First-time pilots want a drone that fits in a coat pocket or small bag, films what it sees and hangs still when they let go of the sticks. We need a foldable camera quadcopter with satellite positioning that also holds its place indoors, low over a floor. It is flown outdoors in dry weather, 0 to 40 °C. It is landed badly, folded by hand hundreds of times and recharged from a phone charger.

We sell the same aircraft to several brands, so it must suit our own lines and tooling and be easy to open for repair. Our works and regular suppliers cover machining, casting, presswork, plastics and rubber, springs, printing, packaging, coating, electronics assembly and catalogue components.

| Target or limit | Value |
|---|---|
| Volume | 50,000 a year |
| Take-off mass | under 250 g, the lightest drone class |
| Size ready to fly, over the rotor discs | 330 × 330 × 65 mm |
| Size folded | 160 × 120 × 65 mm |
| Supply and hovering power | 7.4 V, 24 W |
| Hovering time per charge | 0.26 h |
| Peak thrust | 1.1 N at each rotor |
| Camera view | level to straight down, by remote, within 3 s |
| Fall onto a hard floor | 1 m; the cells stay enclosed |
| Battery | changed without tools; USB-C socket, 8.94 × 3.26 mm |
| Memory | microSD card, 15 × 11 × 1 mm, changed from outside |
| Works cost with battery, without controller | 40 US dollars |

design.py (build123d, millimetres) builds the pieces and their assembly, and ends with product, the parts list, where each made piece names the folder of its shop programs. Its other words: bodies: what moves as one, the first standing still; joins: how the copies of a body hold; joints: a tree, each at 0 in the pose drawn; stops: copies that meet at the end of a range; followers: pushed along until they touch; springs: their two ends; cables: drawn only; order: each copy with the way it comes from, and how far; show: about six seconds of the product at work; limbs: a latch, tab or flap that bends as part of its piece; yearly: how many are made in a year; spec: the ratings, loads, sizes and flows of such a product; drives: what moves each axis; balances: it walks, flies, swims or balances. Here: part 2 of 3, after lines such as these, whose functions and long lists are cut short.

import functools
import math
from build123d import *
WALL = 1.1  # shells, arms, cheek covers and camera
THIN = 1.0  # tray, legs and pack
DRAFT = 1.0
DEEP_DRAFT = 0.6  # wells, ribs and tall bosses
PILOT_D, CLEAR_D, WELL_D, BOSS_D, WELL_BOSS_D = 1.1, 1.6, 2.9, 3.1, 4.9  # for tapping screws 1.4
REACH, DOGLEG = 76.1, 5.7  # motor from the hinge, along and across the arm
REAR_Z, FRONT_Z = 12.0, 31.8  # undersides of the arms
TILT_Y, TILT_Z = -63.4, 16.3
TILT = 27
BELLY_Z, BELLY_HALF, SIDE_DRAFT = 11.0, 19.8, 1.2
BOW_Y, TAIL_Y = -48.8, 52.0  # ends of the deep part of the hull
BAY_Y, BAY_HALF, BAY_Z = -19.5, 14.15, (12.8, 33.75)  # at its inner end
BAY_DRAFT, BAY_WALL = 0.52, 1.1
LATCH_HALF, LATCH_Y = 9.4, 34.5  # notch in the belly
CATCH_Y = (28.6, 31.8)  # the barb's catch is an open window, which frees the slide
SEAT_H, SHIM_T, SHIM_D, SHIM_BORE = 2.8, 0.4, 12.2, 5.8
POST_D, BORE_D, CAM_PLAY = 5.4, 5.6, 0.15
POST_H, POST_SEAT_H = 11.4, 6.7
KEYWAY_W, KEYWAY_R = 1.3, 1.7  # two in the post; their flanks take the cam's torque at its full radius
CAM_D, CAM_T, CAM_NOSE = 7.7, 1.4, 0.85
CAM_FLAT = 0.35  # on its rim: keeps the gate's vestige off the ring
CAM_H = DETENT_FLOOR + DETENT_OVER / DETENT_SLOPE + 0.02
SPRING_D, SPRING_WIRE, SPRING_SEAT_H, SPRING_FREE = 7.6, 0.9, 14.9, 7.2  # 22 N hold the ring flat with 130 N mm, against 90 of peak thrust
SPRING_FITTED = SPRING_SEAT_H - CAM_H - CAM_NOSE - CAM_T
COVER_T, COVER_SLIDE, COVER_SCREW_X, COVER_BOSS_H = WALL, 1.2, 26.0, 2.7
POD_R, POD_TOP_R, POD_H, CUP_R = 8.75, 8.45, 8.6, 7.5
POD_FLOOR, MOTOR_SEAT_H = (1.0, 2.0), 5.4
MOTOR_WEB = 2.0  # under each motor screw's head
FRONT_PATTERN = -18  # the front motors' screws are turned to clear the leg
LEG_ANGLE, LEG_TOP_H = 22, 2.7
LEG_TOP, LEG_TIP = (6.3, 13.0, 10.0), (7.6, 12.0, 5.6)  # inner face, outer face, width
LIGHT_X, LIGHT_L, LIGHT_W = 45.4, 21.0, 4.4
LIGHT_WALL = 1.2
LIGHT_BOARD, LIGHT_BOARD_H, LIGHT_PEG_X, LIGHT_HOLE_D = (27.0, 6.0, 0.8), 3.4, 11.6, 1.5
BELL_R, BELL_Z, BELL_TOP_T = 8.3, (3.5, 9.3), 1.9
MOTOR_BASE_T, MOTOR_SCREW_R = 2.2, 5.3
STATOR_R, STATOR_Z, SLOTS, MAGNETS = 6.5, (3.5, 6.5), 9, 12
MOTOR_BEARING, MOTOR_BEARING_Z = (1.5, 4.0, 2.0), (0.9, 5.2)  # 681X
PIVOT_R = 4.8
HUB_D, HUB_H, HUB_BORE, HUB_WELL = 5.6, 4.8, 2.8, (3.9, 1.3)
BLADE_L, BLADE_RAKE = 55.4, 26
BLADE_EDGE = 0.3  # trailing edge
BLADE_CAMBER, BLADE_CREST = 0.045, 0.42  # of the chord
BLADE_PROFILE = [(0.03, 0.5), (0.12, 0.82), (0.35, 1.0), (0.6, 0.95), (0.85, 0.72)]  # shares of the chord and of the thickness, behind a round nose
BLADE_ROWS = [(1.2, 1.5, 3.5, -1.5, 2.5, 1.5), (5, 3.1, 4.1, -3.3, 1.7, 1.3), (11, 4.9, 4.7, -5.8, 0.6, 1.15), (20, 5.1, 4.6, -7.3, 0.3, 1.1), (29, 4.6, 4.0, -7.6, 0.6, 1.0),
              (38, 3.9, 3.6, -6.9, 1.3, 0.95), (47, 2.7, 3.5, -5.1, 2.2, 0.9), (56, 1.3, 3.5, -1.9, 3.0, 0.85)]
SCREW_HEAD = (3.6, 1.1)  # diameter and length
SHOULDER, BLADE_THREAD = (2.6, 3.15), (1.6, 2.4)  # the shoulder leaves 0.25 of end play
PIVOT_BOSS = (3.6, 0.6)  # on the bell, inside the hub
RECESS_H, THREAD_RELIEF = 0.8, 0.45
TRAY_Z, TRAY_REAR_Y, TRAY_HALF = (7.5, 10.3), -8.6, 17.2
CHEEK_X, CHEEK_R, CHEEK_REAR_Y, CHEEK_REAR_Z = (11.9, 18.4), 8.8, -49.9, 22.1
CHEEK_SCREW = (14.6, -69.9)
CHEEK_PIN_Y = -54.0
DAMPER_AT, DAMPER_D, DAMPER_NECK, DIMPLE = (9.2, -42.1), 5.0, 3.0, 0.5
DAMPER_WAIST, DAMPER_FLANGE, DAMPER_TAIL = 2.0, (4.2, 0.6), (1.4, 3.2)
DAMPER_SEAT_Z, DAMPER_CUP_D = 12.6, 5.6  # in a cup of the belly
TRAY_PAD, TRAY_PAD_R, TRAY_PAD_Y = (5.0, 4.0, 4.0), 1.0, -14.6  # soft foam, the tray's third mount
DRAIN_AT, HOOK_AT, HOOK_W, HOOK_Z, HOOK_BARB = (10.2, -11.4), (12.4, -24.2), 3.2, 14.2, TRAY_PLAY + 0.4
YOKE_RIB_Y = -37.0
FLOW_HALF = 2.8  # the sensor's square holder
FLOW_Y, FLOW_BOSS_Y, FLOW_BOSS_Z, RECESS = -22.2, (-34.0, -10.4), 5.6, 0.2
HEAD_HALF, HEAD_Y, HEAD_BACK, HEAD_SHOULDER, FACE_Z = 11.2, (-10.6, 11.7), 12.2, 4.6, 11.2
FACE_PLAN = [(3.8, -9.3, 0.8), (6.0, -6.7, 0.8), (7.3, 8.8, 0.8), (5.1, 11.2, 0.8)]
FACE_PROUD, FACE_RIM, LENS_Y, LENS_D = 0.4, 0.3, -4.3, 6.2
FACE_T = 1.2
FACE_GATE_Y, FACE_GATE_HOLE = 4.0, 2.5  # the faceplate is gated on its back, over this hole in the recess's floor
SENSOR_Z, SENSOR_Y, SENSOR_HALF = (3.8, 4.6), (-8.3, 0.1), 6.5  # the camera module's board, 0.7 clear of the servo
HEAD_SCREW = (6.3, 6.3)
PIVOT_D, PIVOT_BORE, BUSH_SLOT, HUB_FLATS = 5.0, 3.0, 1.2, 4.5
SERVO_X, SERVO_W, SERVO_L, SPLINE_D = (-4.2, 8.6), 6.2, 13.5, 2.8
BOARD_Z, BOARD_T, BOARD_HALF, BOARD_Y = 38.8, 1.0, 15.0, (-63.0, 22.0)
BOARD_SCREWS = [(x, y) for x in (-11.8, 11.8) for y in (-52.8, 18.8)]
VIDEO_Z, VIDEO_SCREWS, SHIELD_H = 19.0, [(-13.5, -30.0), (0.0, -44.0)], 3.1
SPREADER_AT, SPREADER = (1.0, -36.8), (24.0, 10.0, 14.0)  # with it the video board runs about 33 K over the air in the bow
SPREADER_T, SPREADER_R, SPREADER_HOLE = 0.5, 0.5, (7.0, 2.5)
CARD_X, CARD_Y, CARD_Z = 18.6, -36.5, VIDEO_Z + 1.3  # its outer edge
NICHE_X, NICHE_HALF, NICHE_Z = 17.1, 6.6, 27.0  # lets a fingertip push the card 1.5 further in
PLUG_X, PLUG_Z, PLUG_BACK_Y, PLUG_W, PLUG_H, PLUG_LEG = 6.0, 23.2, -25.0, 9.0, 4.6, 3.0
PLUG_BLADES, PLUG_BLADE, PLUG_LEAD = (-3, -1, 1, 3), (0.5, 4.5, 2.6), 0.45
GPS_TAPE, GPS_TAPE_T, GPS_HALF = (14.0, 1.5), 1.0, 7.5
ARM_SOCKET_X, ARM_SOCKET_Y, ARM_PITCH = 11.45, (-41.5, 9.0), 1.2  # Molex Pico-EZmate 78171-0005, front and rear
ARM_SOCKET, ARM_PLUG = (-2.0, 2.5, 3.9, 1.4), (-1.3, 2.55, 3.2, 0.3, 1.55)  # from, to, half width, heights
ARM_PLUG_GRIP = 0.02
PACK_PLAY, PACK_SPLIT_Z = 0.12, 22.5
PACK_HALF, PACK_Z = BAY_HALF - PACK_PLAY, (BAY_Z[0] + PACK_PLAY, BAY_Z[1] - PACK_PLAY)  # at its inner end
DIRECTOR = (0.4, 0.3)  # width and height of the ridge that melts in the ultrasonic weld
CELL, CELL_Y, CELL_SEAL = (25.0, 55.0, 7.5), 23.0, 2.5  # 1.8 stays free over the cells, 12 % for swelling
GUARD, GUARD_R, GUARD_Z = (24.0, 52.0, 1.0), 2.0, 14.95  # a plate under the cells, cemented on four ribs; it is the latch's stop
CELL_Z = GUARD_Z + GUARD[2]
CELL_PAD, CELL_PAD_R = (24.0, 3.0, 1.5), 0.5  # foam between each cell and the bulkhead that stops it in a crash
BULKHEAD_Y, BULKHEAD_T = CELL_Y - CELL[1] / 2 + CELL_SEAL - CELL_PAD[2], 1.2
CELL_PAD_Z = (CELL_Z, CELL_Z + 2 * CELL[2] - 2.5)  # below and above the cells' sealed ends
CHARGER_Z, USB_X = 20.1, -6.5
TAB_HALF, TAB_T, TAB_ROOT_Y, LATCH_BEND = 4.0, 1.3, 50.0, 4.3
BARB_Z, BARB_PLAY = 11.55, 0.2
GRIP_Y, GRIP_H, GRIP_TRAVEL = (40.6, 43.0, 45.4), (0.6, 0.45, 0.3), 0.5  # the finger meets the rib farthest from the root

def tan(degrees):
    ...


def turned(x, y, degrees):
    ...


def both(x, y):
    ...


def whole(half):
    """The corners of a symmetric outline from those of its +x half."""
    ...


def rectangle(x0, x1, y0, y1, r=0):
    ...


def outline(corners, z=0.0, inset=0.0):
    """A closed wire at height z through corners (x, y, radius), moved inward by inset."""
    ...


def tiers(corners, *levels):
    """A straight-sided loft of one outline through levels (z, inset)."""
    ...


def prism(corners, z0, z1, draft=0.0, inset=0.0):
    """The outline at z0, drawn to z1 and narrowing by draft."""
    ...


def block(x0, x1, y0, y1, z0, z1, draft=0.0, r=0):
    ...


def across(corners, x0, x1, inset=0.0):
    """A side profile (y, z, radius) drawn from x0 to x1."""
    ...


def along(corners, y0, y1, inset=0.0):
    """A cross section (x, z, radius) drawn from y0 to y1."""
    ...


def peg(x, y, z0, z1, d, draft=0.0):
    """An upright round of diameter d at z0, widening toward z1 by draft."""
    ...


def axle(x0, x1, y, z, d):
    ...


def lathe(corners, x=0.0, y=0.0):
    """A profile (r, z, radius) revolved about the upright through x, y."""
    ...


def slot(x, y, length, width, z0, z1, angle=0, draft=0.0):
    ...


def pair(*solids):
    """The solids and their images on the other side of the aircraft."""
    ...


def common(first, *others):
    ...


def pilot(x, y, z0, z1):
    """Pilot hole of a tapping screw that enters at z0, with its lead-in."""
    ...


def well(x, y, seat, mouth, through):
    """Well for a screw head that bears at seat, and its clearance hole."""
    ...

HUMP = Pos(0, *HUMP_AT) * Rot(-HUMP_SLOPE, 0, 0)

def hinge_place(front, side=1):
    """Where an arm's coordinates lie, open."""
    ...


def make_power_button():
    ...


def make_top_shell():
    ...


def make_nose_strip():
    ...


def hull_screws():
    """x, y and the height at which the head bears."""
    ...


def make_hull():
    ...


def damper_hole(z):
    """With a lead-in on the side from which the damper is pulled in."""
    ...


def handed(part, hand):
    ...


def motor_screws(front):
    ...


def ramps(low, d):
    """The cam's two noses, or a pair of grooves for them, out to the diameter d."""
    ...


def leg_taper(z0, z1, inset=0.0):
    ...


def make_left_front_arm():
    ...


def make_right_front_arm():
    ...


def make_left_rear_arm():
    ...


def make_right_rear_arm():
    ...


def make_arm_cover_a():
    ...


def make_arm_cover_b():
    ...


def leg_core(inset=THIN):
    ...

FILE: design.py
@functools.cache
def make_leg():
    tip = (LEG_TIP[0] + LEG_TIP[1]) / 2
    with BuildPart() as leg:
        add(leg_taper(LEG_TOP_H, -FRONT_Z))
        add(leg_core(), mode=Mode.SUBTRACT)
        add(peg(0, 0, -0.02, 5, 2 * POD_R + 0.1), mode=Mode.SUBTRACT)
        add(block(tip - 1.1, tip + 1.1, -1.6, 1.6, -FRONT_Z - 0.1, 5.2 - FRONT_Z, 2, 0.5), mode=Mode.SUBTRACT)
    return leg.part


@functools.cache
def make_light_window():
    flange = COVER_T + LIGHT_WALL
    with BuildPart() as window:
        add(tiers(rectangle(-LIGHT_L / 2, LIGHT_L / 2, -LIGHT_W / 2, LIGHT_W / 2, LIGHT_W / 2 - 0.04), (COVER_T, 0), (0.1, 0), (-0.12, 0.3), (-0.25, 0.9)))
        add(block(-LIGHT_PEG_X - 0.9, LIGHT_PEG_X + 0.9, -2.9, 2.9, COVER_T, flange, r=1))
        add([block(x - 0.9, x + 0.9, -1.6, 1.6, flange, LIGHT_BOARD_H) for x in (-LIGHT_PEG_X, LIGHT_PEG_X)])
        add(slot(0, 0, LIGHT_L - 2 * LIGHT_WALL, LIGHT_W - 2 * LIGHT_WALL, LIGHT_WALL - 0.25, 3, 0, -3), mode=Mode.SUBTRACT)
    return window.part


def make_light_board():
    with BuildPart() as board:
        with BuildSketch():
            RectangleRounded(*LIGHT_BOARD[:2], 1.0)
            with Locations(*both(LIGHT_PEG_X, 0)):
                Circle(LIGHT_HOLE_D / 2, mode=Mode.SUBTRACT)
        extrude(amount=LIGHT_BOARD[2])
    return board.part


def make_hinge_shim():
    with BuildPart() as shim:
        with BuildSketch():
            Circle(SHIM_D / 2)
            Circle(SHIM_BORE / 2, mode=Mode.SUBTRACT)
        extrude(amount=SHIM_T)
    return shim.part


def make_detent_cam():
    with BuildPart() as cam:
        add(peg(0, 0, CAM_NOSE, CAM_NOSE + CAM_T, CAM_D))
        add(ramps(0, CAM_D))
        add(block(-CAM_D / 2, CAM_D / 2, CAM_D / 2 - CAM_FLAT, CAM_D, -1, 4), mode=Mode.SUBTRACT)
        add(peg(0, 0, -1, 4, POST_D + CAM_PLAY), mode=Mode.SUBTRACT)
        with BuildSketch(Plane.XY.offset(CAM_NOSE)):  # keys
            with Locations(*both(KEYWAY_R + CAM_PLAY + 0.75, 0)):
                Rectangle(1.5, KEYWAY_W - CAM_PLAY)
        extrude(amount=CAM_T)
    return cam.part


def make_detent_spring():
    with BuildPart() as spring:
        with BuildSketch():
            Circle(SPRING_D / 2)
            Circle(SPRING_D / 2 - SPRING_WIRE, mode=Mode.SUBTRACT)
        extrude(amount=SPRING_FITTED)
    return spring.part


# ======== Motor, bought
def make_motor_base():
    with BuildPart() as base:
        with BuildSketch():
            Circle(3.6)
            with PolarLocations(MOTOR_SCREW_R / 2, 3):
                SlotCenterToCenter(MOTOR_SCREW_R, 3.6)
            with PolarLocations(MOTOR_SCREW_R, 3):
                Circle(0.8, mode=Mode.SUBTRACT)
        extrude(amount=MOTOR_BASE_T)
        add(peg(0, 0, 0, MOTOR_BEARING_Z[1] + MOTOR_BEARING[2], 5.0))
        low, high, r = MOTOR_BEARING_Z[0] + MOTOR_BEARING[2], MOTOR_BEARING_Z[1], MOTOR_BEARING[1] / 2
        add(lathe([(0, -1), (r, -1), (r, low), (r - 0.35, low), (r - 0.35, high), (r, high), (r, 9), (0, 9)]), mode=Mode.SUBTRACT)
    return base.part


def make_motor_stator():
    with BuildPart() as stator:
        with BuildSketch(Plane.XY.offset(STATOR_Z[0])):
            Circle(STATOR_R)
            Circle(STATOR_R - 0.6, mode=Mode.SUBTRACT)
            with PolarLocations(STATOR_R, SLOTS, 180 / SLOTS):
                Rectangle(2, 0.9, mode=Mode.SUBTRACT)
            with PolarLocations(4.5, SLOTS):
                Rectangle(3.2, 1.1)
            Circle(3.2)
            Circle(2.5, mode=Mode.SUBTRACT)
        extrude(amount=STATOR_Z[1] - STATOR_Z[0])
    return stator.part


def make_motor_winding():
    low, high = STATOR_Z
    with BuildPart() as winding:
        coil = Plane.YZ * Solid.make_loft([outline(rectangle(-half, half, low - 0.6, high + 0.6, 0.7), r) for r, half in ((3.3, 1.05), (5.5, 1.7))], ruled=True)
        add([(coil - block(3, 6, -0.55, 0.55, low, high)).rotate(Axis.Z, k * 360 / SLOTS) for k in range(SLOTS)])
        add(lathe([(3.5, low - 0.9), (4.3, low - 0.9), (4.3, low - 0.3), (3.5, low - 0.3)]))  # links between the coils
    return winding.part


def make_motor_bearing():
    bore, outside, width = MOTOR_BEARING
    with BuildPart() as bearing:
        add(lathe([(bore / 2, 0), (1.1, 0), (1.1, 0.15), (1.65, 0.15), (1.65, 0), (outside / 2, 0), (outside / 2, width), (1.65, width), (1.65, width - 0.15), (1.1, width - 0.15), (1.1, width), (bore / 2, width)]))
    return bearing.part


def make_motor_bell():
    low, top = BELL_Z
    under, shaft, shoulder = top - BELL_TOP_T, MOTOR_BEARING[0] / 2 - 0.01, MOTOR_BEARING_Z[1] + MOTOR_BEARING[2]
    with BuildPart() as bell:
        add(lathe([(BELL_R - 0.6, low), (BELL_R, low), (BELL_R, top, 0.6), (BELL_R - 1.0, top), (BELL_R - 1.0, under), (BELL_R - 0.6, under)]))
        with BuildSketch(Plane.XY.offset(under)):
            Circle(2.1)
            Rectangle(2 * BELL_R - 1.6, 1.5)
            Rectangle(1.3, 2 * BELL_R - 1.6)
            with Locations(*both(PIVOT_R, 0)):
                Circle(1.9)
                Circle(BLADE_THREAD[0] / 2, mode=Mode.SUBTRACT)
        extrude(amount=BELL_TOP_T)
        seat, bore = top + PIVOT_BOSS[1], BLADE_THREAD[0] / 2
        add(pair(lathe([(bore, top), (PIVOT_BOSS[0] / 2, top), (PIVOT_BOSS[0] / 2, seat), (bore + 0.05, seat), (bore + 0.05, seat - THREAD_RELIEF), (bore, seat - THREAD_RELIEF)], PIVOT_R, 0)))
        add(lathe([(0, 0.1), (shaft, 0.1), (shaft, 0.5), (1.3, 0.5), (1.3, 0.85), (shaft, 0.85), (shaft, shoulder), (1.05, shoulder), (1.05, under + 0.1), (shaft, under + 0.1), (shaft, top + 0.2), (0, top + 0.2)]))  # shaft with its clip
    return bell.part


def make_motor_magnets():
    with BuildPart() as ring:
        with BuildSketch(Plane.XY.offset(BELL_Z[0])):
            Circle(BELL_R - 0.6)
            Circle(STATOR_R + 0.25, mode=Mode.SUBTRACT)
            with PolarLocations(STATOR_R + 0.25, MAGNETS):
                Rectangle(1.3, 0.7, mode=Mode.SUBTRACT)
        extrude(amount=STATOR_Z[1] - STATOR_Z[0] + 0.4)
    return ring.part


# ======== Blades; drawn for a rotor that turns anticlockwise from above
def blade_point(row, along_chord, lift=0.0):
    """A point of a section, lift above its camber line."""
    x, lead_y, lead_z, trail_y, trail_z = row[:5]
    arch = BLADE_CAMBER * (lead_y - trail_y) * along_chord * (1 - along_chord) / (BLADE_CREST * (1 - BLADE_CREST))
    return Vector(x, lead_y + (trail_y - lead_y) * along_chord, lead_z + (trail_z - lead_z) * along_chord + arch + lift)


def camber_line(*row):
    stations = [0, BLADE_CREST, 1]
    return Edge.make_spline([blade_point(row, at) for at in stations], parameters=stations)


def blade_section(*row):
    """An aerofoil: both faces leave the nose upright and taper to the trailing edge."""
    thick, sides = row[5], []
    profile = [(0, 0), *((at, share * thick) for at, share in BLADE_PROFILE), (1, BLADE_EDGE)]
    for way in (1, -1):
        points = [blade_point(row, at, way * depth / 2) for at, depth in profile]
        steps = [math.sqrt(at) for at, _ in profile]
        leave = [(points[1].Z - blade_point(row, profile[1][0]).Z) * Vector(0, 0, 1) / steps[1], (points[-1] - points[-2]) * 1.1 / (1 - steps[-2])]
        sides.append(Edge.make_spline(points, leave, parameters=steps, scale=False))
    return Wire([sides[0], Edge.make_line(sides[0] @ 1, sides[1] @ 1), sides[1]])


@functools.cache
def blade():
    with BuildPart() as part:
        add(Solid.make_loft([blade_section(*row) for row in BLADE_ROWS]))
        add(block(0, 8, -12, 4, -1, 7).moved(Pos(BLADE_L, BLADE_ROWS[-1][1]) * Rot(0, 0, -BLADE_RAKE)), mode=Mode.SUBTRACT)
        add(lathe([(0, 0.15), (HUB_D / 2 - 0.06, 0.15), (HUB_D / 2, HUB_H / 2), (HUB_D / 2 - 0.06, HUB_H, 0.3), (0, HUB_H)]))
        seat, socket = HUB_H - HUB_WELL[1], PIVOT_BOSS[0] / 2 + 0.15
        add(lathe([(0, -1), (socket, -1), (socket, PIVOT_BOSS[1]), (HUB_BORE / 2, PIVOT_BOSS[1]), (HUB_BORE / 2, seat), (HUB_WELL[0] / 2, seat), (HUB_WELL[0] / 2, HUB_H + 1), (0, HUB_H + 1)]), mode=Mode.SUBTRACT)
    return part.part


def make_blade_a():
    return handed(blade(), 1)


def make_blade_b():
    return handed(blade(), -1)


def cross_recess():
    """Outline of the cross recess, size 00."""
    return [turned(x, y, a) for a in (0, 90, 180, 270) for x, y in ((1.0, -0.22), (1.0, 0.22), (0.33, 0.33))]


def make_blade_screw():
    seat, top = SHOULDER[1], SHOULDER[1] + SCREW_HEAD[1]
    r = BLADE_THREAD[0] / 2
    with BuildPart() as screw:
        add(lathe([(0, -BLADE_THREAD[1]), (r - 0.15, -BLADE_THREAD[1]), (r, 0.15 - BLADE_THREAD[1]), (r, 0), (SHOULDER[0] / 2, 0), (SHOULDER[0] / 2, seat), (SCREW_HEAD[0] / 2, seat), (SCREW_HEAD[0] / 2, top, 0.4), (0, top)]))
        add(prism(cross_recess(), top - RECESS_H, top + 1), mode=Mode.SUBTRACT)
    return screw.part


# ======== Belly tray and yoke
def cheek_profile(top):
    """Side view (y, z) of the tray and the round cheeks; the covers are cut from the same."""
    nose = TILT_Y - CHEEK_R
    if top:
        peak = TILT_Z + CHEEK_R + 1.2
        return [(CHEEK_REAR_Y, TILT_Z - 12), (CHEEK_REAR_Y - 0.3, CHEEK_REAR_Z, 2.2), (nose, peak + 1.1, CHEEK_R - 0.7), (nose - 0.05, TILT_Z - 12)]
    return [(nose, TILT_Z + 3), (nose, TRAY_Z[0], CHEEK_R), (TRAY_REAR_Y - 0.6, TRAY_Z[0], 1.4), (TRAY_REAR_Y + 1.4, TILT_Z + 3)]


def yoke_plan():
    inner, outer = CHEEK_X
    return whole([(inner, BOW_Y - 0.3, 1.5), (inner, TILT_Y - 15), (outer, TILT_Y - 15), (outer, CHEEK_REAR_Y - 2, 30), (TRAY_HALF + 0.2, BOW_Y + 8, 30), (TRAY_HALF + 0.2, 0)])


@functools.cache
def tray_skin(inset):
    with BuildPart() as skin:
        add(tiers(yoke_plan(), (TILT_Z + 1, inset - tan(DRAFT)), (TRAY_Z[0] - 1, inset + (TILT_Z - TRAY_Z[0] + 1) * tan(DRAFT))))
        add(across(cheek_profile(False), -25, 25, inset), mode=Mode.INTERSECT)
        if inset < 0.9:
            fillet([e for e in skin.edges() if abs(e.center().X) > TRAY_HALF - 1.5 and e.center().Z < TILT_Z + 0.9 and not (e.geom_type != GeomType.ELLIPSE and abs((e % 0.5).Z) > 0.9 and TILT_Y < e.center().Y < TRAY_REAR_Y - 3)], 1.3 - inset)
        y0, y1 = FLOW_BOSS_Y
        add(tiers(rectangle(-5.6, 5.6, y0, y1, 4.0), (TRAY_Z[0] + inset + 0.3, inset * 0.5 - 0.2), (FLOW_BOSS_Z + inset * (1 + RECESS), 1.2 + inset * 0.5)))
        add(pair(lathe([(0, 5), (4.6 + inset * 0.3, 5), (4.6 + inset * 0.3, TRAY_Z[0] + inset - 0.05), (3.0 + inset * 0.3, TRAY_Z[0] + DIMPLE + inset), (0, TRAY_Z[0] + DIMPLE + inset)], *DAMPER_AT)), mode=Mode.SUBTRACT)
    return skin.part


def above_tray(z=40):
    """All that lies above the tray's rim."""
    return across([(-110, z), (30, z), (30, TRAY_Z[1]), (CHEEK_REAR_Y + 0.1, TRAY_Z[1]), (CHEEK_REAR_Y, TILT_Z), (-110, TILT_Z)], -60, 60)


def hook_window():
    x, y = HOOK_AT
    return block(x - 2.0, x, y - HOOK_W / 2 - 1.1, y + HOOK_W / 2 + 1.1, TRAY_Z[0] - 1, TRAY_Z[0] + THIN + 0.5)


def pivot_seats():
    """A round bore for the bush on the right, a square for the servo hub on the left."""
    return [axle(-CHEEK_X[0] + 1, -CHEEK_X[0] - THIN - 0.7, TILT_Y, TILT_Z, PIVOT_D + 0.2), block(CHEEK_X[0] - 1, CHEEK_X[0] + THIN + 0.7, TILT_Y - HUB_FLATS / 2, TILT_Y + HUB_FLATS / 2, TILT_Z - HUB_FLATS / 2, TILT_Z + HUB_FLATS / 2)]


@functools.cache
def make_tray():
    low, floor = TRAY_Z[0], TRAY_Z[0] + THIN
    x, y = HOOK_AT
    hook = [(x, floor - 0.5), (x + 1.1, floor - 0.5), (x + 0.95, HOOK_Z + 2.0), (x + 0.2, HOOK_Z + 2.0), (x - HOOK_BARB, HOOK_Z + 0.3), (x - HOOK_BARB, HOOK_Z), (x, HOOK_Z)]
    with BuildPart() as inside:
        add(peg(*CHEEK_SCREW, TILT_Z, low, BOSS_D + 0.6, DRAFT))
        add(block(CHEEK_X[0], CHEEK_X[1], CHEEK_SCREW[1] - 3, CHEEK_SCREW[1] + 0.6, TILT_Z, low, -DRAFT))
        add(block(CHEEK_X[0] + 0.2, CHEEK_X[0] + 1.5, CHEEK_REAR_Y - 1, YOKE_RIB_Y, TRAY_Z[1], low))  # carries the cheek on into the tray
        add([block(FLOW_HALF + 0.05, 7, FLOW_Y + y - 0.5, FLOW_Y + y + 0.5, floor, FLOW_BOSS_Z) for y in (-2.2, 2.2)])  # clock the flow sensor
    bosses = common(inside.part, tray_skin(THIN / 2))
    with BuildPart() as tray:
        add(tray_skin(0))
        add(tray_skin(THIN), mode=Mode.SUBTRACT)
        add(above_tray(), mode=Mode.SUBTRACT)
        add(pair(*bosses.solids()))
        add(slot(0, FLOW_Y, 19, 5.6, FLOW_BOSS_Z + RECESS, FLOW_BOSS_Z - 1, 90, -20), mode=Mode.SUBTRACT)
        add(pair(block(8.9, 13.1, -30.5, -13.5, low + 0.5, floor + RECESS)))
        add(pair(block(9.4, 12.6, -30, -13.6, low + RECESS, low - 1, -20)), mode=Mode.SUBTRACT)
        add(peg(0, FLOW_Y, FLOW_BOSS_Z - 1, floor, 3.6), mode=Mode.SUBTRACT)
        add(pair(slot(7.0, -23.2, 25, 1.0, low - 1, floor + 0.5, 90), hook_window()), mode=Mode.SUBTRACT)
        add([slot(k * 2.2, -35.9, 2.4, 1.0, low - 1, floor + 0.5, 90) for k in range(-2, 3)], mode=Mode.SUBTRACT)
        add(pair(along(hook, y - HOOK_W / 2, y + HOOK_W / 2)))
        add(block(-TRAY_PAD[0] / 2, TRAY_PAD[0] / 2, TRAY_PAD_Y - TRAY_PAD[1] / 2, TRAY_PAD_Y + TRAY_PAD[1] / 2, BELLY_Z - TRAY_PAD[2], FLOW_BOSS_Z + THIN / 2 + RECESS, r=TRAY_PAD_R))  # land of the pad
        add(pair(damper_hole(low + DIMPLE), peg(*DRAIN_AT, low - 1, floor + 0.5, 1.2)), mode=Mode.SUBTRACT)
        add([*pivot_seats(), *pair(pilot(*CHEEK_SCREW, TILT_Z, TILT_Z - 3.6))], mode=Mode.SUBTRACT)
    return tray.part


@functools.cache
def cheek_skin(inset):
    inner, outer = CHEEK_X
    with BuildPart() as skin:
        add(tiers(rectangle(inner, outer, TILT_Y - 15, 0), (TILT_Z - 2, inset - 2 * tan(DRAFT)), (TILT_Z + 12, inset + 12 * tan(DRAFT))))
        add(across(cheek_profile(True), 0, 25, inset), mode=Mode.INTERSECT)
        fillet([e for e in skin.edges() if e.center().X > outer - 0.7 - inset and e.center().Z > TILT_Z - 1.9], 1.3 - 0.6 * inset)
    return skin.part


@functools.cache
def cheek_cover(side):
    inner, outer = CHEEK_X
    with BuildPart() as inside:
        add(peg(*CHEEK_SCREW, TILT_Z, 28, WELL_BOSS_D, DRAFT))
        add(block(inner, outer, CHEEK_SCREW[1] - 3, CHEEK_SCREW[1] + 1.0, TILT_Z, 28, -DRAFT))
    with BuildPart() as cover:
        add(cheek_skin(0))
        add(cheek_skin(WALL), mode=Mode.SUBTRACT)
        add(block(0, 30, -90, 0, 0, TILT_Z), mode=Mode.SUBTRACT)
        add(common(inside.part, cheek_skin(THIN / 2)))
        add(along([(inner + THIN + 0.25, TILT_Z - 1.5), (outer - THIN - 0.25, TILT_Z - 1.5), (outer - THIN - 0.05, TILT_Z), (outer - THIN / 2, TILT_Z), (outer - THIN / 2 - 0.1, CHEEK_REAR_Z), (inner + THIN / 2 + 0.1, CHEEK_REAR_Z), (inner + THIN / 2, TILT_Z), (inner + THIN + 0.05, TILT_Z)], CHEEK_PIN_Y - 2, CHEEK_PIN_Y + 2) & block(0, 30, CHEEK_PIN_Y - 0.6, CHEEK_PIN_Y + 0.6, TILT_Z - 1.6, 28, -DEEP_DRAFT))  # locates it in the yoke
        add(well(*CHEEK_SCREW, TILT_Z + 1.0, 28, TILT_Z - 1), mode=Mode.SUBTRACT)
        if side < 0:
            mirror(about=Plane.YZ, mode=Mode.REPLACE)
        add(pivot_seats(), mode=Mode.SUBTRACT)
    return cover.part


def make_left_cheek_cover():
    return cheek_cover(1)


def make_right_cheek_cover():
    return cheek_cover(-1)


def make_damper():
    r, neck, waist, flange, tail = DAMPER_D / 2, DAMPER_NECK / 2, DAMPER_WAIST / 2, DAMPER_FLANGE[0] / 2, DAMPER_TAIL[0] / 2
    head, top, thick = TRAY_Z[0] + DIMPLE, DAMPER_SEAT_Z + WALL, DAMPER_FLANGE[1]
    low, high = head + THIN, DAMPER_SEAT_Z
    with BuildPart() as damper:  # head, a flange on each side of the slim waist, barb, and the tail by which it is pulled in
        add(lathe([(0, head - 0.7), (0.4, head - 0.7), (0.6, head - 0.9), (r, head - 0.9, 0.4), (r, head), (neck, head), (neck, low), (flange, low), (flange, low + thick - 0.1), (waist, low + thick + 0.1, 0.3),
                   (waist, high - thick - 0.1, 0.3), (flange, high - thick + 0.1), (flange, high), (neck, high), (neck, top), (flange, top), (flange, top + 0.5), (tail, top + 1.5), (tail, top + 1.5 + DAMPER_TAIL[1], 0.4), (0, top + 1.5 + DAMPER_TAIL[1])]))
    return damper.part


def make_tray_pad():
    with BuildPart() as pad:
        with BuildSketch():
            RectangleRounded(*TRAY_PAD[:2], TRAY_PAD_R)
        extrude(amount=TRAY_PAD[2])
    return pad.part


# ======== Camera head
def head_plan():
    low, high = HEAD_Y
    return whole([(HEAD_HALF - 1.3, low, 1.5), (HEAD_HALF, low + 1.3, 1.5), (HEAD_HALF, high - 1.3, 1.5), (HEAD_HALF - 1.3, high, 1.5)])


def head_front_skin(inset):
    lean, tip = tan(DRAFT), FACE_Z - FACE_PROUD
    depth = inset * (1 + (FACE_T - FACE_PROUD) / WALL)
    share = depth / (tip - HEAD_SHOULDER)
    plan = [(x + (a - x) * share, y + (b - y) * share, r) for (x, y, r), (a, b, _) in zip(whole(FACE_PLAN), head_plan())]
    return Solid.make_loft([outline(head_plan(), -1 - inset, inset - lean), outline(head_plan(), HEAD_SHOULDER - 0.3 * inset, inset + HEAD_SHOULDER * lean), outline(plan, tip - depth, inset * 1.22 - 0.2)], ruled=True)


def head_back_skin(inset):
    lean = tan(DRAFT)
    with BuildPart() as skin:
        add(tiers(head_plan(), (1 + inset, inset - lean), (-HEAD_BACK - 1, inset + (HEAD_BACK + 1) * lean)))
        add(across(whole([(HEAD_BACK, 6), (HEAD_BACK, -HEAD_BACK, HEAD_BACK - 0.6)]), -15, 15, inset), mode=Mode.INTERSECT)
    return skin.part


def head_bores():
    """The hub turns in the left one; the right one holds the bush by its flats."""
    return [axle(HEAD_HALF - 1.6, HEAD_HALF + 1, 0, 0, PIVOT_D + 0.2), block(-HEAD_HALF - 1, 1.6 - HEAD_HALF, -PIVOT_D / 2, PIVOT_D / 2, -PIVOT_D / 2, PIVOT_D / 2)]

def servo_cradle(way):
    """Ribs that hold the servo in the front (way 1) or back (way -1) half."""
    half = SERVO_W / 2
    if way > 0:  # the camera module's board lies along this one, which sets its horizon
        return [block(-7.5, 9.0, SENSOR_Y[1] + 0.03, SENSOR_Y[1] + 1.03, half + 0.1, FACE_Z, -DEEP_DRAFT)]
    ribs = [block(x - 0.5, x + 0.5, *sorted((s * (half + 0.1), s * (half + 1.6))), -4.5, -HEAD_BACK, -DRAFT) for x in (-2.0, 2.0) for s in (1, -1)]
    return ribs + [block(SERVO_X[0] - 1.1, SERVO_X[0] - 0.05, -2, 2, -7.5, -HEAD_BACK, -DRAFT), block(SERVO_X[1] + 0.05, HEAD_HALF, -0.5, 0.5, -7.5, -HEAD_BACK, -DRAFT), block(SERVO_X[0], SERVO_X[1], -0.5, 0.5, half - SERVO_L, -HEAD_BACK)]


@functools.cache
def make_camera_front():
    with BuildPart() as inside:
        add([peg(x, y, 0, FACE_Z, BOSS_D, DRAFT) for x, y in both(*HEAD_SCREW)])
        add(servo_cradle(1))
    with BuildPart() as front:
        add(head_front_skin(0))
        add(head_front_skin(WALL), mode=Mode.SUBTRACT)
        add(block(-20, 20, -20, 20, -5, 0), mode=Mode.SUBTRACT)
        add(common(inside.part, head_front_skin(WALL / 2)))
        add([peg(0, LENS_Y, 8, FACE_Z, LENS_D + 0.1), peg(0, FACE_GATE_Y, 8, FACE_Z, FACE_GATE_HOLE), prism(whole(FACE_PLAN), FACE_Z - FACE_T, FACE_Z, inset=FACE_RIM), *head_bores(), *(pilot(x, y, 0, 4.4) for x, y in both(*HEAD_SCREW))], mode=Mode.SUBTRACT)
    return front.part


@functools.cache
def make_camera_back():
    with BuildPart() as inside:
        add([peg(x, y, 0, -HEAD_BACK, WELL_BOSS_D, DRAFT) for x, y in both(*HEAD_SCREW)])
        add(servo_cradle(-1))
    with BuildPart() as back:
        add(head_back_skin(0))
        add(head_back_skin(WALL), mode=Mode.SUBTRACT)
        add(block(-20, 20, -20, 20, 0, 5), mode=Mode.SUBTRACT)
        add(common(inside.part, head_back_skin(WALL / 2)))
        add([*head_bores(), *(well(x, y, -1.3, -HEAD_BACK - 1, 1) for x, y in both(*HEAD_SCREW))], mode=Mode.SUBTRACT)
    return back.part


def make_faceplate():
    with BuildPart() as plate:
        add(prism(whole(FACE_PLAN), FACE_Z - FACE_T, FACE_Z, DRAFT, FACE_RIM + 0.05))
        add(peg(0, LENS_Y, FACE_Z - 2, FACE_Z + 1, LENS_D + 0.3), mode=Mode.SUBTRACT)
    return plate.part


def spline_section(play=0.0):
    return axle(0, 20, 0, 0, SPLINE_D + play) - block(-1, 21, SPLINE_D / 2 - 0.4 + play / 2, 3, -3, 3)


def make_pivot_bush():
    half = PIVOT_D / 2
    with BuildPart() as bush:
        add(across(rectangle(-half, half, -half, half, 0.5), -HEAD_HALF - 0.1, 1.6 - HEAD_HALF))
        add([axle(-HEAD_HALF - 0.05, 0.05 - CHEEK_X[0], 0, 0, PIVOT_D + 2), axle(-HEAD_HALF - 0.2, -CHEEK_X[0] - 1.3, 0, 0, PIVOT_D)])
        add(axle(-20, 0, 0, 0, PIVOT_BORE), mode=Mode.SUBTRACT)
        add(block(-20, 0, -BUSH_SLOT / 2, BUSH_SLOT / 2, -PIVOT_D, 0), mode=Mode.SUBTRACT)  # the leads go in here with their plugs on
    return bush.part


def make_servo_hub():
    half = HUB_FLATS / 2
    with BuildPart() as hub:
        add(across(rectangle(-half, half, -half, half, 0.5), CHEEK_X[0] - 0.05, CHEEK_X[0] + 1.6))
        add(axle(SERVO_X[1] + 0.6, CHEEK_X[0] - 0.05, 0, 0, PIVOT_D))
        add(spline_section(), mode=Mode.SUBTRACT)
    return hub.part


def make_servo_case():
    half = SERVO_W / 2
    with BuildPart() as case:
        add(across(rectangle(-half, half, half - SERVO_L, half, 0.6), *SERVO_X))
        add(axle(SERVO_X[1] - 4, SERVO_X[1] + 1, 0, 0, SPLINE_D + 0.06), mode=Mode.SUBTRACT)
    return case.part


def make_servo_output():
    with BuildPart() as output:
        add(axle(SERVO_X[1] - 3.95, SERVO_X[1] + 0.35, 0, 0, SPLINE_D))
        add(spline_section() & block(SERVO_X[1], CHEEK_X[0] + 1, -3, 3, -3, 3))
    return output.part


def make_camera_module():
    wall = FACE_Z - FACE_T - WALL
    with BuildPart() as module:  # sensor board, lens holder and barrel
        add(block(-SENSOR_HALF, SENSOR_HALF, *SENSOR_Y, *SENSOR_Z, r=0.8))
        add(block(-3, 3, LENS_Y - 3.2, LENS_Y - 0.8, SENSOR_Z[0] - 1.3, SENSOR_Z[0]))  # socket of its lead, below the servo
        add(block(-3.9, 3.9, LENS_Y - 3.9, LENS_Y + 3.9, SENSOR_Z[1], 6.8, r=0.6))
        add(lathe([(0, 6.5), (3.7, 6.5), (3.7, wall), (LENS_D / 2, wall), (LENS_D / 2, FACE_Z - 0.1), (2.6, FACE_Z - 0.1), (2.6, FACE_Z - 1.0), (0, FACE_Z - 1.0)], 0, LENS_Y))
    return module.part


def make_camera_lens():
    with BuildPart() as lens:
        with BuildSketch(Plane.XZ):
            with BuildLine():
                Polyline((0, FACE_Z + 0.1), (0, FACE_Z - 1.0), (2.6, FACE_Z - 1.0), (2.6, FACE_Z - 0.5))
                TangentArc((0, FACE_Z + 0.1), (2.6, FACE_Z - 0.5), tangent=(1, 0))
            make_face()
        revolve(axis=Axis.Z)
    return lens.part


# ======== Boards and modules
def make_main_board():
    with BuildPart() as board:
        with BuildSketch():
            with Locations((0, sum(BOARD_Y) / 2)):
                RectangleRounded(2 * BOARD_HALF, BOARD_Y[1] - BOARD_Y[0], 2.0)
            with Locations(*BOARD_SCREWS):
                Circle(CLEAR_D / 2, mode=Mode.SUBTRACT)
        extrude(amount=BOARD_T)
    return board.part


def arm_plug_body(inset=0.0):
    x0, x1, half, low, high = ARM_PLUG
    return prism([(x0, -half), (x0 + 1.2, -half), (x0 + 1.2, 0.4 - half), (x1, 0.4 - half), (x1, half - 0.4), (x0 + 2.0, half - 0.4), (x0 + 2.0, half), (x0, half)], low, high, inset=inset)  # the uneven ears key it


def make_arm_socket():
    x0, x1, half, high = ARM_SOCKET
    with BuildPart() as socket:  # x points outward
        add(block(x0, x1, -half, half, 0, high))
        add(arm_plug_body(ARM_PLUG_GRIP), mode=Mode.SUBTRACT)
    return socket.part


def make_arm_plug():
    with BuildPart() as plug:  # pressed in from above; the five wires leave toward +x
        add(arm_plug_body())
    return plug.part


def blades_of_plug():
    thick, length, high = PLUG_BLADE
    section = lambda x, y, less: Plane.XZ * outline(rectangle(x - thick / 2 + less / 3, x + thick / 2 - less / 3, PLUG_Z - high / 2 + less, PLUG_Z + high / 2 - less), -y)
    return [Solid.make_loft([section(PLUG_X + x, BAY_Y + y, less) for y, less in ((-0.4, 0), (length - 0.8, 0), (length, PLUG_LEAD))], ruled=True) for x in PLUG_BLADES]


def slots_of_socket():
    """Each has a funnel; the contacts grip the blade's flanks and leave it free up and down."""
    thick, length, high = PLUG_BLADE
    slots = [rectangle(PLUG_X + x - thick / 2 - 0.03, PLUG_X + x + thick / 2 + 0.03, PLUG_Z - high / 2 - 0.25, PLUG_Z + high / 2 + 0.25) for x in PLUG_BLADES]
    return [Plane.XZ * tiers(corners, (-BAY_Y, -PLUG_LEAD - 0.05), (-BAY_Y - 1.0, 0), (-BAY_Y - length - 0.4, 0)) for corners in slots]


def make_battery_plug():
    with BuildPart() as plug:
        add(block(PLUG_X - PLUG_W / 2, PLUG_X + PLUG_W / 2, PLUG_BACK_Y, BAY_Y - 0.2, PLUG_Z - PLUG_H / 2, PLUG_Z + PLUG_H / 2))
        add(block(PLUG_X - PLUG_W / 2, PLUG_X + PLUG_W / 2, PLUG_BACK_Y, PLUG_BACK_Y + PLUG_LEG, PLUG_Z, BOARD_Z))
        add(block(PLUG_X - PLUG_W / 2 - 1.8, PLUG_X + PLUG_W / 2 + 1.8, PLUG_BACK_Y + 1.5, PLUG_BACK_Y + PLUG_LEG, PLUG_Z - PLUG_H / 2, PLUG_Z + PLUG_H / 2))  # ears
        add(blades_of_plug())
    return plug.part


def make_video_board():
    top = VIDEO_Z + 0.8
    with BuildPart() as board:
        add(block(-16.2, NICHE_X - 1.6, -46, -27.6, VIDEO_Z, top, r=2.2))
        add([block(CARD_X - 16.5, NICHE_X - 1.6, CARD_Y - 6.2, CARD_Y + 6.2, top, CARD_Z + 1.3), block(-11, 1.5, -41.5, -32, top, VIDEO_Z + SHIELD_H), block(-9, 1, -30.8, -28, top, top + 1.6), block(-15.4, -11.6, -44, -34, top, top + 1.2)])  # socket, shield, plugs
        add([block(CARD_X - 15, CARD_X, CARD_Y - 5.5, CARD_Y + 5.5, CARD_Z, CARD_Z + 0.98), *(peg(x, y, VIDEO_Z - 1, top + 1, CLEAR_D) for x, y in VIDEO_SCREWS)], mode=Mode.SUBTRACT)
    return board.part


def make_heat_spreader():
    length, width, high = SPREADER
    channel_section = rectangle(-width / 2, width / 2, 0, high + 5, SPREADER_R + SPREADER_T)
    with BuildPart() as spreader:
        add(across(channel_section, -length / 2, length / 2))
        add([across(channel_section, -length, length, SPREADER_T), block(-length, length, -width, width, high, high + 6)], mode=Mode.SUBTRACT)
        add(peg(SPREADER_HOLE[0], 0, -1, 1, SPREADER_HOLE[1]), mode=Mode.SUBTRACT)
    return spreader.part


def make_memory_card():
    with BuildPart() as card:  # microSD, 15 x 11 x 1
        add(prism([(-15, -5.5, 0.6), (0, -5.5, 0.6), (0, 5.5, 0.6), (-7.5, 5.5), (-8.8, 4.2), (-15, 4.2, 0.6)], 0, 1).translate((CARD_X, CARD_Y, CARD_Z)))
    return card.part


def make_gps_tape():
    with BuildPart() as tape:
        with BuildSketch():
            RectangleRounded(GPS_TAPE[0], *GPS_TAPE)
        extrude(amount=GPS_TAPE_T)
    return tape.part


def make_gps_patch():
    with BuildPart() as patch:
        add(block(-GPS_HALF, GPS_HALF, -GPS_HALF, GPS_HALF, -4, 0, r=1.5))
    return patch.part


def make_gps_board():
    with BuildPart() as board:  # receiver under its shield, compass and backup cell
        add(block(-9, 9, -9, 9, -4.8, -4, r=1))
        add([block(-7.5, 3, -5, 7.5, -6.4, -4.8), block(4.5, 7.5, 4.5, 7.5, -5.7, -4.8), peg(6, 0, -6.1, -4.8, 4.8)])
    return board.part


def make_flow_module():
    seat = FLOW_BOSS_Z + THIN + RECESS
    with BuildPart() as module:
        add([peg(0, FLOW_Y, FLOW_BOSS_Z + 0.4, seat + 0.1, 3.4), block(-FLOW_HALF, FLOW_HALF, FLOW_Y - FLOW_HALF, FLOW_Y + FLOW_HALF, seat, 8.9)])
        add([block(-5, 5, FLOW_Y - 9.2, FLOW_Y + 4.8, 8.9, 9.6, r=1), block(-2, 2, FLOW_Y - 8.5, FLOW_Y - 4.5, 9.6, 10.4)])
    return module.part


# ======== Battery pack; only its latch shows
def pack_taper(y):
    return (y - BAY_Y) * tan(BAY_DRAFT)


def pack_plan():
    return whole([(PACK_HALF, BAY_Y - 0.05, 1.5), (PACK_HALF + pack_taper(TAIL_Y), TAIL_Y - 0.1, 0.6)])


def pack_skin(inset, way):
    """The lid (way 1) or the case (way -1), running on past their seam."""
    end = PACK_Z[way > 0] - way * inset
    lean, bevel = abs(end - PACK_SPLIT_Z) * tan(DEEP_DRAFT), 0.6 * (1 - inset / 2)
    slope = Pos(0, BAY_Y, end) * Rot(way * BAY_DRAFT, 0, 0) * Pos(0, -BAY_Y, 0)
    return Solid.make_loft([outline(pack_plan(), PACK_SPLIT_Z - way * (1 + inset), inset - tan(DEEP_DRAFT)),
                            slope * outline(pack_plan(), -way * bevel, inset + lean), slope * outline(pack_plan(), 0, inset + lean + bevel)], ruled=True)


def bulkhead(edge, root):
    """A cross wall with two gussets ahead of the cells, from its free edge to the floor or the lid."""
    front = BULKHEAD_Y - BULKHEAD_T
    gusset = Solid.make_loft([outline(rectangle(4.5 - wide, 5.5 + wide, front - long, front + 0.1), z) for z, long, wide in ((edge, 0.8, 0), (root, 3.6, 0.1))], ruled=True)
    return [block(-15, 15, front, BULKHEAD_Y, edge, root, -DEEP_DRAFT), *pair(gusset)]


def energy_director():
    width, high = DIRECTOR
    ridge = tiers(pack_plan(), (PACK_SPLIT_Z - 0.1, (THIN - width) / 2), (PACK_SPLIT_Z, (THIN - width) / 2), (PACK_SPLIT_Z + high, THIN / 2 - 0.03))
    return ridge - tiers(pack_plan(), (PACK_SPLIT_Z - 0.2, (THIN + width) / 2), (PACK_SPLIT_Z, (THIN + width) / 2), (PACK_SPLIT_Z + high + 0.01, THIN / 2 + 0.03))


def pack_ports():
    """USB-C receptacle, 8.94 x 3.26, and the blade socket."""
    low = CHARGER_Z + 0.75
    return [along(rectangle(USB_X - 4.6, USB_X + 4.6, low, 2 * PACK_SPLIT_Z - low + 0.1, 1.0), BAY_Y - 1, BAY_Y + 1.6), block(PLUG_X - PLUG_W / 2 - 0.1, PLUG_X + PLUG_W / 2 + 0.1, BAY_Y - 1, BAY_Y + 1.6, low, PLUG_Z + PLUG_H / 2 + 0.05)]


def keel(inset):
    """The part of the case that lies flush with the belly and carries the latch."""
    return block(inset - LATCH_HALF + 0.2, LATCH_HALF - 0.2 - inset, LATCH_Y + 0.25 + inset, TAIL_Y - 0.3 - inset, PACK_Z[0] + inset, BELLY_Z + inset * TAB_T / THIN, 0, 0.6)


def tab_slot():
    front = CATCH_Y[0] + 0.5
    return block(-TAB_HALF - 0.7, TAB_HALF + 0.7, front - 0.7, TAB_ROOT_Y, 10, 15) - block(-TAB_HALF, TAB_HALF, front, TAB_ROOT_Y + 1, 9, 16)


def lid_guide(y0, y1, thick):
    """A round-edged rib of the case that rises inside the lid's wall, with a lead-in."""
    wall, top = PACK_HALF + pack_taper(y0) - THIN - 0.08, PACK_SPLIT_Z + thick + 0.2
    rib = block(wall - thick, wall + 1, y0, y1, PACK_SPLIT_Z, PACK_Z[0] - 1, -DEEP_DRAFT, 0.25)
    return rib.fuse(tiers(rectangle(wall - thick, wall, y0, y1, 0.25), (PACK_SPLIT_Z, 0), (top - 0.35, 0), (top, 0.08)))


@functools.cache
def make_battery_case():
    floor, nose, catch = BELLY_Z, CATCH_Y[0] + 0.5, CATCH_Y[1] - BARB_PLAY
    low = PACK_Z[0] - pack_taper(nose)
    with BuildPart() as inside:
        add(pair(block(10, 11, BULKHEAD_Y + 3, TAIL_Y, GUARD_Z, floor), block(TAB_HALF + 1.3, TAB_HALF + 2.3, CATCH_Y[0] - 2, TAIL_Y, GUARD_Z, floor)))  # carry the guard
        add(pair(*(block(11.7, 15, BAY_Y + y, BAY_Y + y + 1, CHARGER_Z, floor, -DEEP_DRAFT) for y in (3, 9))))  # seats of the board
        add(pair(lid_guide(BAY_Y + 11.15, BULKHEAD_Y - 0.3, 1.2), lid_guide(45, 48, 0.6)))  # the first also backs the board against the plug
        add(bulkhead(CELL_PAD_Z[0] + CELL_PAD[1], floor))
    ribs = common(inside.part, pack_skin(THIN / 2, -1) + keel(THIN / 2))
    with BuildPart() as case:
        add([pack_skin(0, -1), keel(0)])
        add(block(-20, 20, -30, 60, PACK_SPLIT_Z, 30), mode=Mode.SUBTRACT)
        add([pack_skin(THIN, -1), keel(THIN)], mode=Mode.SUBTRACT)
        add(ribs)
        add(energy_director())
        add(across([(nose, low + 0.5), (nose, low), (catch - 0.5, BARB_Z), (catch, BARB_Z), (catch, low + 0.5)], -TAB_HALF, TAB_HALF))
        add([slot(0, y, 6.6, 1.1, BELLY_Z + 0.2, BELLY_Z - h, 0, 10) for y, h in zip(GRIP_Y, GRIP_H)])
        add(block(1 - TAB_HALF, TAB_HALF - 1, GRIP_Y[0] - 0.6, GRIP_Y[0] + 0.6, GUARD_Z - GRIP_TRAVEL, BELLY_Z + 0.5, -DRAFT))  # stops the tab on the guard
        add([tab_slot(), *pack_ports()], mode=Mode.SUBTRACT)
    return case.part


@functools.cache
def make_battery_lid():
    roof = PACK_Z[1] + 1
    with BuildPart() as inside:
        add(pair(block(11.7, 15, BAY_Y + 9, BAY_Y + 10, PACK_SPLIT_Z, roof, -DEEP_DRAFT), block(11.7, 12.7, BAY_Y + 9, BAY_Y + 10, CHARGER_Z + 0.8, PACK_SPLIT_Z)))  # hold the board down
        add(bulkhead(CELL_PAD_Z[1], roof))
    with BuildPart() as lid:
        add(pack_skin(0, 1))
        add(block(-20, 20, -30, 60, 10, PACK_SPLIT_Z), mode=Mode.SUBTRACT)
        add(pack_skin(THIN, 1), mode=Mode.SUBTRACT)
        add(common(inside.part, pack_skin(THIN / 2, 1) + block(-13, 13, BAY_Y + 8, BAY_Y + 11, CHARGER_Z, PACK_SPLIT_Z)))
        add(pack_ports(), mode=Mode.SUBTRACT)
    return lid.part


def make_cell_pad():
    with BuildPart() as pad:
        with BuildSketch():
            RectangleRounded(*CELL_PAD[:2], CELL_PAD_R)
        extrude(amount=CELL_PAD[2])
    return pad.part


def make_cell_guard():
    width, length, thick = GUARD
    with BuildPart() as guard:
        with BuildSketch():
            RectangleRounded(width, length, GUARD_R)
        extrude(amount=thick)
    return guard.part


def make_cell():
    width, length, thick = CELL
    with BuildPart() as cell:
        add(along(rectangle(-width / 2, width / 2, 0, thick, 1.5), CELL_SEAL - length / 2, length / 2))
        add(block(1 - width / 2, width / 2 - 1, -length / 2, CELL_SEAL + 0.1 - length / 2, thick / 2 - 0.5, thick / 2 + 0.5))  # sealed end with the tabs
    return cell.part


def make_charger_board():
    top = CHARGER_Z + 0.8
    with BuildPart() as board:
        add(block(-12.6, 12.6, BAY_Y + 1.1, BAY_Y + 11, CHARGER_Z, top, r=0.3))
        add(along(rectangle(USB_X - 4.47, USB_X + 4.47, top, top + 3.26, 1.3), BAY_Y + 0.2, BAY_Y + 7.5))
        add(block(PLUG_X - PLUG_W / 2, PLUG_X + PLUG_W / 2, BAY_Y + 0.1, BAY_Y + 7, top, PLUG_Z + PLUG_H / 2))
        add([block(-8, -4, BAY_Y + 4, BAY_Y + 8, CHARGER_Z - 2, CHARGER_Z), block(-2, 2, BAY_Y + 4, BAY_Y + 8, CHARGER_Z - 0.9, CHARGER_Z), block(4, 9, BAY_Y + 3, BAY_Y + 9, CHARGER_Z - 1, CHARGER_Z)])
        add([along(rectangle(USB_X - 4.17, USB_X + 4.17, top + 0.35, top + 2.91, 1.2), BAY_Y, BAY_Y + 6.4), *slots_of_socket()], mode=Mode.SUBTRACT)
        add(block(USB_X - 3.3, USB_X + 3.3, BAY_Y + 2, BAY_Y + 6.6, top + 1.3, top + 2.0))
    return board.part


# ======== Screws, bought
def pan_screw(d, length, head_d, head_h, point):
    with BuildPart() as screw:
        add(lathe([(0, -length), (point[0] / 2, -length), (d / 2, point[1] - length), (d / 2, 0), (head_d / 2, 0), (head_d / 2, head_h, 0.5), (0, head_h)]))
        add(prism([(x * 0.8, y * 0.8) for x, y in cross_recess()], head_h - 0.7, head_h + 1), mode=Mode.SUBTRACT)
    return screw.part


def make_tapping_screw(length):
    return pan_screw(1.4, length, 2.7, 1.16, (0.3, 1.1))


def make_motor_screw():
    return pan_screw(1.6, 4, 3.2, 1.3, (1.2, 0.2))


# ======== Where the pieces stand
class Station:
    """One arm with its rotor."""

    def __init__(self, number, name, front, side, spin, rotor, swing):
        self.n, self.name, self.front, self.side, self.spin, self.rotor, self.swing = number, name, front, side, spin, rotor, swing
        self.hand = -side if front else side
        self.arm = hinge_place(front, side)
        self.heading = self.arm.orientation.Z
        self.motor = self.on_arm(REACH, DOGLEG, MOTOR_SEAT_H) * Rot(0, 0, self.hand * FRONT_PATTERN * front)
        self.bell = Pos(self.motor.position) * Rot(0, 0, rotor)
        self.socket = Pos(side * ARM_SOCKET_X, ARM_SOCKET_Y[not front], BOARD_Z + BOARD_T) * Rot(0, 0, 90 - 90 * side)
        self.pivots = [self.bell * Rot(0, 0, a) * Pos(PIVOT_R, 0, BELL_Z[1]) for a in (0, 180)]

    def on_arm(self, x, y, z):
        return self.arm * Pos(x, self.hand * y, z)


STATIONS = [Station(1, "left front", True, 1, -1, 49, (-6, -4)), Station(2, "right front", True, -1, 1, -43, (17, 8)),
            Station(3, "left rear", False, 1, 1, -37, (2, -4)), Station(4, "right rear", False, -1, -1, 24, (15, 12))]
HEAD = Pos(0, TILT_Y, TILT_Z) * Rot(90 + TILT, 0, 0)
GPS = HUMP * Pos(0, 0, -WALL - GPS_TAPE_T)
UPWARD = Rot(180, 0, 0)  # a screw driven from below

if __name__ == "__main__":
    cover_a, cover_b, leg, window, light = make_arm_cover_a(), make_arm_cover_b(), make_leg(), make_light_window(), make_light_board()
    shim, cam, spring, damper, cell, cell_pad = make_hinge_shim(), make_detent_cam(), make_detent_spring(), make_damper(), make_cell(), make_cell_pad()
    arm_socket, arm_plug = make_arm_socket(), make_arm_plug()
    base, stator, winding, bearing, bell, magnets = make_motor_base(), make_motor_stator(), make_motor_winding(), make_motor_bearing(), make_motor_bell(), make_motor_magnets()
    blade_a, blade_b, blade_screw, motor_screw = make_blade_a(), make_blade_b(), make_blade_screw(), make_motor_screw()
    short_screw, screw, hinge_screw = (make_tapping_screw(length) for length in (4, 5, 8))
    assembly = Compound(children=[
        Location() * make_hull(),  # Hull-1
        Location() * make_top_shell(),  # Top shell-1
        Location() * make_nose_strip(),  # Nose strip-1
        Location() * make_power_button(),  # Power button-1
        Location() * make_tray(),  # Belly tray-1
        Location() * make_left_cheek_cover(),  # Left cheek cover-1
        Location() * make_right_cheek_cover(),  # Right cheek cover-1
        *[Pos(x, y) * damper for x, y in both(*DAMPER_AT)],  # Damper
        Pos(0, TRAY_PAD_Y, BELLY_Z - TRAY_PAD[2]) * make_tray_pad(),  # Tray pad-1
        STATIONS[0].arm * make_left_front_arm(),  # Left front arm-1
        STATIONS[1].arm * make_right_front_arm(),  # Right front arm-1
        STATIONS[2].arm * make_left_rear_arm(),  # Left rear arm-1
        STATIONS[3].arm * make_right_rear_arm(),  # Right rear arm-1
        *[s.arm * cover_a for s in STATIONS if s.hand > 0],  # Arm cover A
        *[s.arm * cover_b for s in STATIONS if s.hand < 0],  # Arm cover B
        *[s.on_arm(REACH, DOGLEG, 0) * Rot(0, 0, s.hand * LEG_ANGLE) * leg for s in STATIONS if s.front],  # Leg
        *[s.on_arm(LIGHT_X, DOGLEG, 0) * window for s in STATIONS],  # Light window
        *[s.on_arm(LIGHT_X, DOGLEG, LIGHT_BOARD_H + LIGHT_BOARD[2]) * UPWARD * light for s in STATIONS],  # Light board
        *[s.on_arm(0, 0, SEAT_H) * shim for s in STATIONS],  # Hinge shim
        *[s.on_arm(0, 0, CAM_H) * cam for s in STATIONS],  # Detent cam
        *[s.on_arm(0, 0, SPRING_SEAT_H - SPRING_FITTED) * spring for s in STATIONS],  # Detent spring
        *[s.motor * base for s in STATIONS],  # Motor base
        *[s.motor * stator for s in STATIONS],  # Motor stator
        *[s.motor * winding for s in STATIONS],  # Motor winding
        *[s.motor * Pos(0, 0, z) * bearing for s in STATIONS for z in MOTOR_BEARING_Z],  # Motor bearing
        *[s.bell * bell for s in STATIONS],  # Motor bell
        *[s.bell * magnets for s in STATIONS],  # Motor magnets
        *[s.motor * Pos(*at, -MOTOR_WEB) * UPWARD * motor_screw for s in STATIONS for at in motor_screws(False)],  # Motor screw
        *[p * Rot(0, 0, a) * blade_a for s in STATIONS if s.spin > 0 for p, a in zip(s.pivots, s.swing)],  # Blade A
        *[p * Rot(0, 0, a) * blade_b for s in STATIONS if s.spin < 0 for p, a in zip(s.pivots, s.swing)],  # Blade B
        *[p * Pos(0, 0, PIVOT_BOSS[1]) * blade_screw for s in STATIONS for p in s.pivots],  # Blade screw
        HEAD * make_camera_front(),  # Camera front-1
        HEAD * make_camera_back(),  # Camera back-1
        HEAD * make_faceplate(),  # Faceplate-1
        HEAD * make_camera_module(),  # Camera module-1
        HEAD * Pos(0, LENS_Y, 0) * make_camera_lens(),  # Camera lens-1
        HEAD * make_pivot_bush(),  # Pivot bush-1
        HEAD * make_servo_case(),  # Servo case-1
        Pos(0, TILT_Y, TILT_Z) * make_servo_output(),  # Servo output-1
        Pos(0, TILT_Y, TILT_Z) * make_servo_hub(),  # Servo hub-1
        Pos(0, 0, BOARD_Z) * make_main_board(),  # Main board-1
        *[s.socket * arm_socket for s in STATIONS],  # Arm socket
        *[s.socket * arm_plug for s in STATIONS],  # Arm plug
        Location() * make_battery_plug(),  # Battery plug-1
        Location() * make_video_board(),  # Video board-1
        Pos(*SPREADER_AT, VIDEO_Z + SHIELD_H) * make_heat_spreader(),  # Heat spreader-1
        Location() * make_memory_card(),  # Memory card-1
        Location() * make_flow_module(),  # Flow module-1
        GPS * make_gps_tape(),  # GPS tape-1
        GPS * make_gps_patch(),  # GPS patch-1
        GPS * make_gps_board(),  # GPS board-1
        Location() * make_battery_case(),  # Battery case-1
        Location() * make_battery_lid(),  # Battery lid-1
        Pos(0, CELL_Y + 1.3, GUARD_Z) * make_cell_guard(),  # Cell guard-1
        *[Pos(0, CELL_Y, CELL_Z + k * CELL[2]) * cell for k in (0, 1)],  # Cell
        *[Pos(0, BULKHEAD_Y, z + CELL_PAD[1] / 2) * Rot(-90, 0, 0) * cell_pad for z in CELL_PAD_Z],  # Cell pad
        Location() * make_charger_board(),  # Charger board-1
        *[s.on_arm(0, 0, POST_SEAT_H) * UPWARD * hinge_screw for s in STATIONS],  # Hinge screw
        *[s.on_arm(COVER_SCREW_X, DOGLEG, COVER_BOSS_H - 1.2) * UPWARD * screw for s in STATIONS],  # Shell screw
        *[Pos(*at, seat) * UPWARD * screw for x, y, seat in hull_screws()[:3] for at in both(x, y)],  # Shell screw
        *[HEAD * Pos(x, y, -1.3) * UPWARD * screw for x, y in both(*HEAD_SCREW)],  # Shell screw
        *[Pos(x, y, TILT_Z + 1.0) * short_screw for x, y in both(*CHEEK_SCREW)],  # Short screw
        *[Pos(x, y, VIDEO_Z + 0.8) * short_screw for x, y in VIDEO_SCREWS],  # Short screw
        *[Pos(x, y, BOARD_Z + BOARD_T) * short_screw for x, y in BOARD_SCREWS],  # Short screw
    ])

# ======== Product
GREY = "#a9adbd plastic"
MOTOR = "brushless outrunner motor 1303, 2700 KV, 7.4 V, 6 W in hover, shaft 1.5"
SERVO = "micro servo 1.7 g, 5 V, coreless motor, plastic gears 250:1, potentiometer, 0.015 N m"
CAMERA = "camera module 1080p, 60 deg lens, 3.3 V"
GNSS = "GPS and compass module 18 x 18 with patch antenna, 3.3 V"


def made(name, material, finish, **more):
    return {name: {"folder": name.lower().replace(" ", "_"), "material": material, "finish": finish, **more}}


def bought(name, what, material, finish, grams, **more):
    return {name: {"bought": what, "material": material, "finish": finish, "grams": grams, **more}}


def tapped(places, z0, z1):
    return [{"male": False, "d": 1.6, "pitch": 0.35, "from": [x, y, z0], "to": [x, y, z1]} for x, y in places]


PIECES = {
    **{k: v for name in ("Hull", "Top shell", "Power button", "Belly tray", "Left cheek cover", "Right cheek cover", "Left front arm", "Right front arm", "Left rear arm", "Right rear arm",
                         "Arm cover A", "Arm cover B", "Leg", "Camera front", "Camera back", "Battery case", "Battery lid") for k, v in made(name, "ABS", GREY).items()},
    **made("Nose strip", "PC", "#26262a plastic"),
    **made("Faceplate", "PC", "#1c1c20 plastic"),
    **made("Light window", "PC", "clear"),
    **made("Damper", "silicone", "#b4b8c6 rubber"),
    **made("Blade A", "PA6", "#2a2a2e plastic"),
    **made("Blade B", "PA6", "#2a2a2e plastic"),
    **made("Blade screw", "cold-heading steel C10C", "nickel", threads=[{"male": True, "d": 1.6, "pitch": 0.35, "from": [0, 0, 0], "to": [0, 0, -BLADE_THREAD[1]]}]),
    **made("Hinge shim", "stainless steel 304", "steel"),
    **made("Detent cam", "acetal (POM)", "white plastic"),
    **made("Detent spring", "spring steel", "steel"),
    **made("Pivot bush", "acetal (POM)", "black plastic"),
    **made("Servo hub", "acetal (POM)", "black plastic"),
    **made("GPS tape", "foam", "black foam"),
    **made("Tray pad", "foam", "black foam"),
    **made("Cell pad", "foam", "black foam"),
    **made("Cell guard", "ABS", "white plastic"),
    **made("Heat spreader", "aluminium 1050-H14", "black anodised"),
    **made("Main board", "FR4", "#1c4fa0 plastic"),
    **made("Light board", "FR4", "#202020 plastic"),
    **bought("Motor base", MOTOR, "aluminium", "black anodised", 0.5, threads=tapped(motor_screws(False), 0, MOTOR_BASE_T)),
    **bought("Motor stator", MOTOR, "electrical steel", "dark grey paint", 1.4),
    **bought("Motor winding", MOTOR, "copper", "copper", 1.3),
    **bought("Motor bearing", MOTOR, "bearing steel", "steel", 0.12),
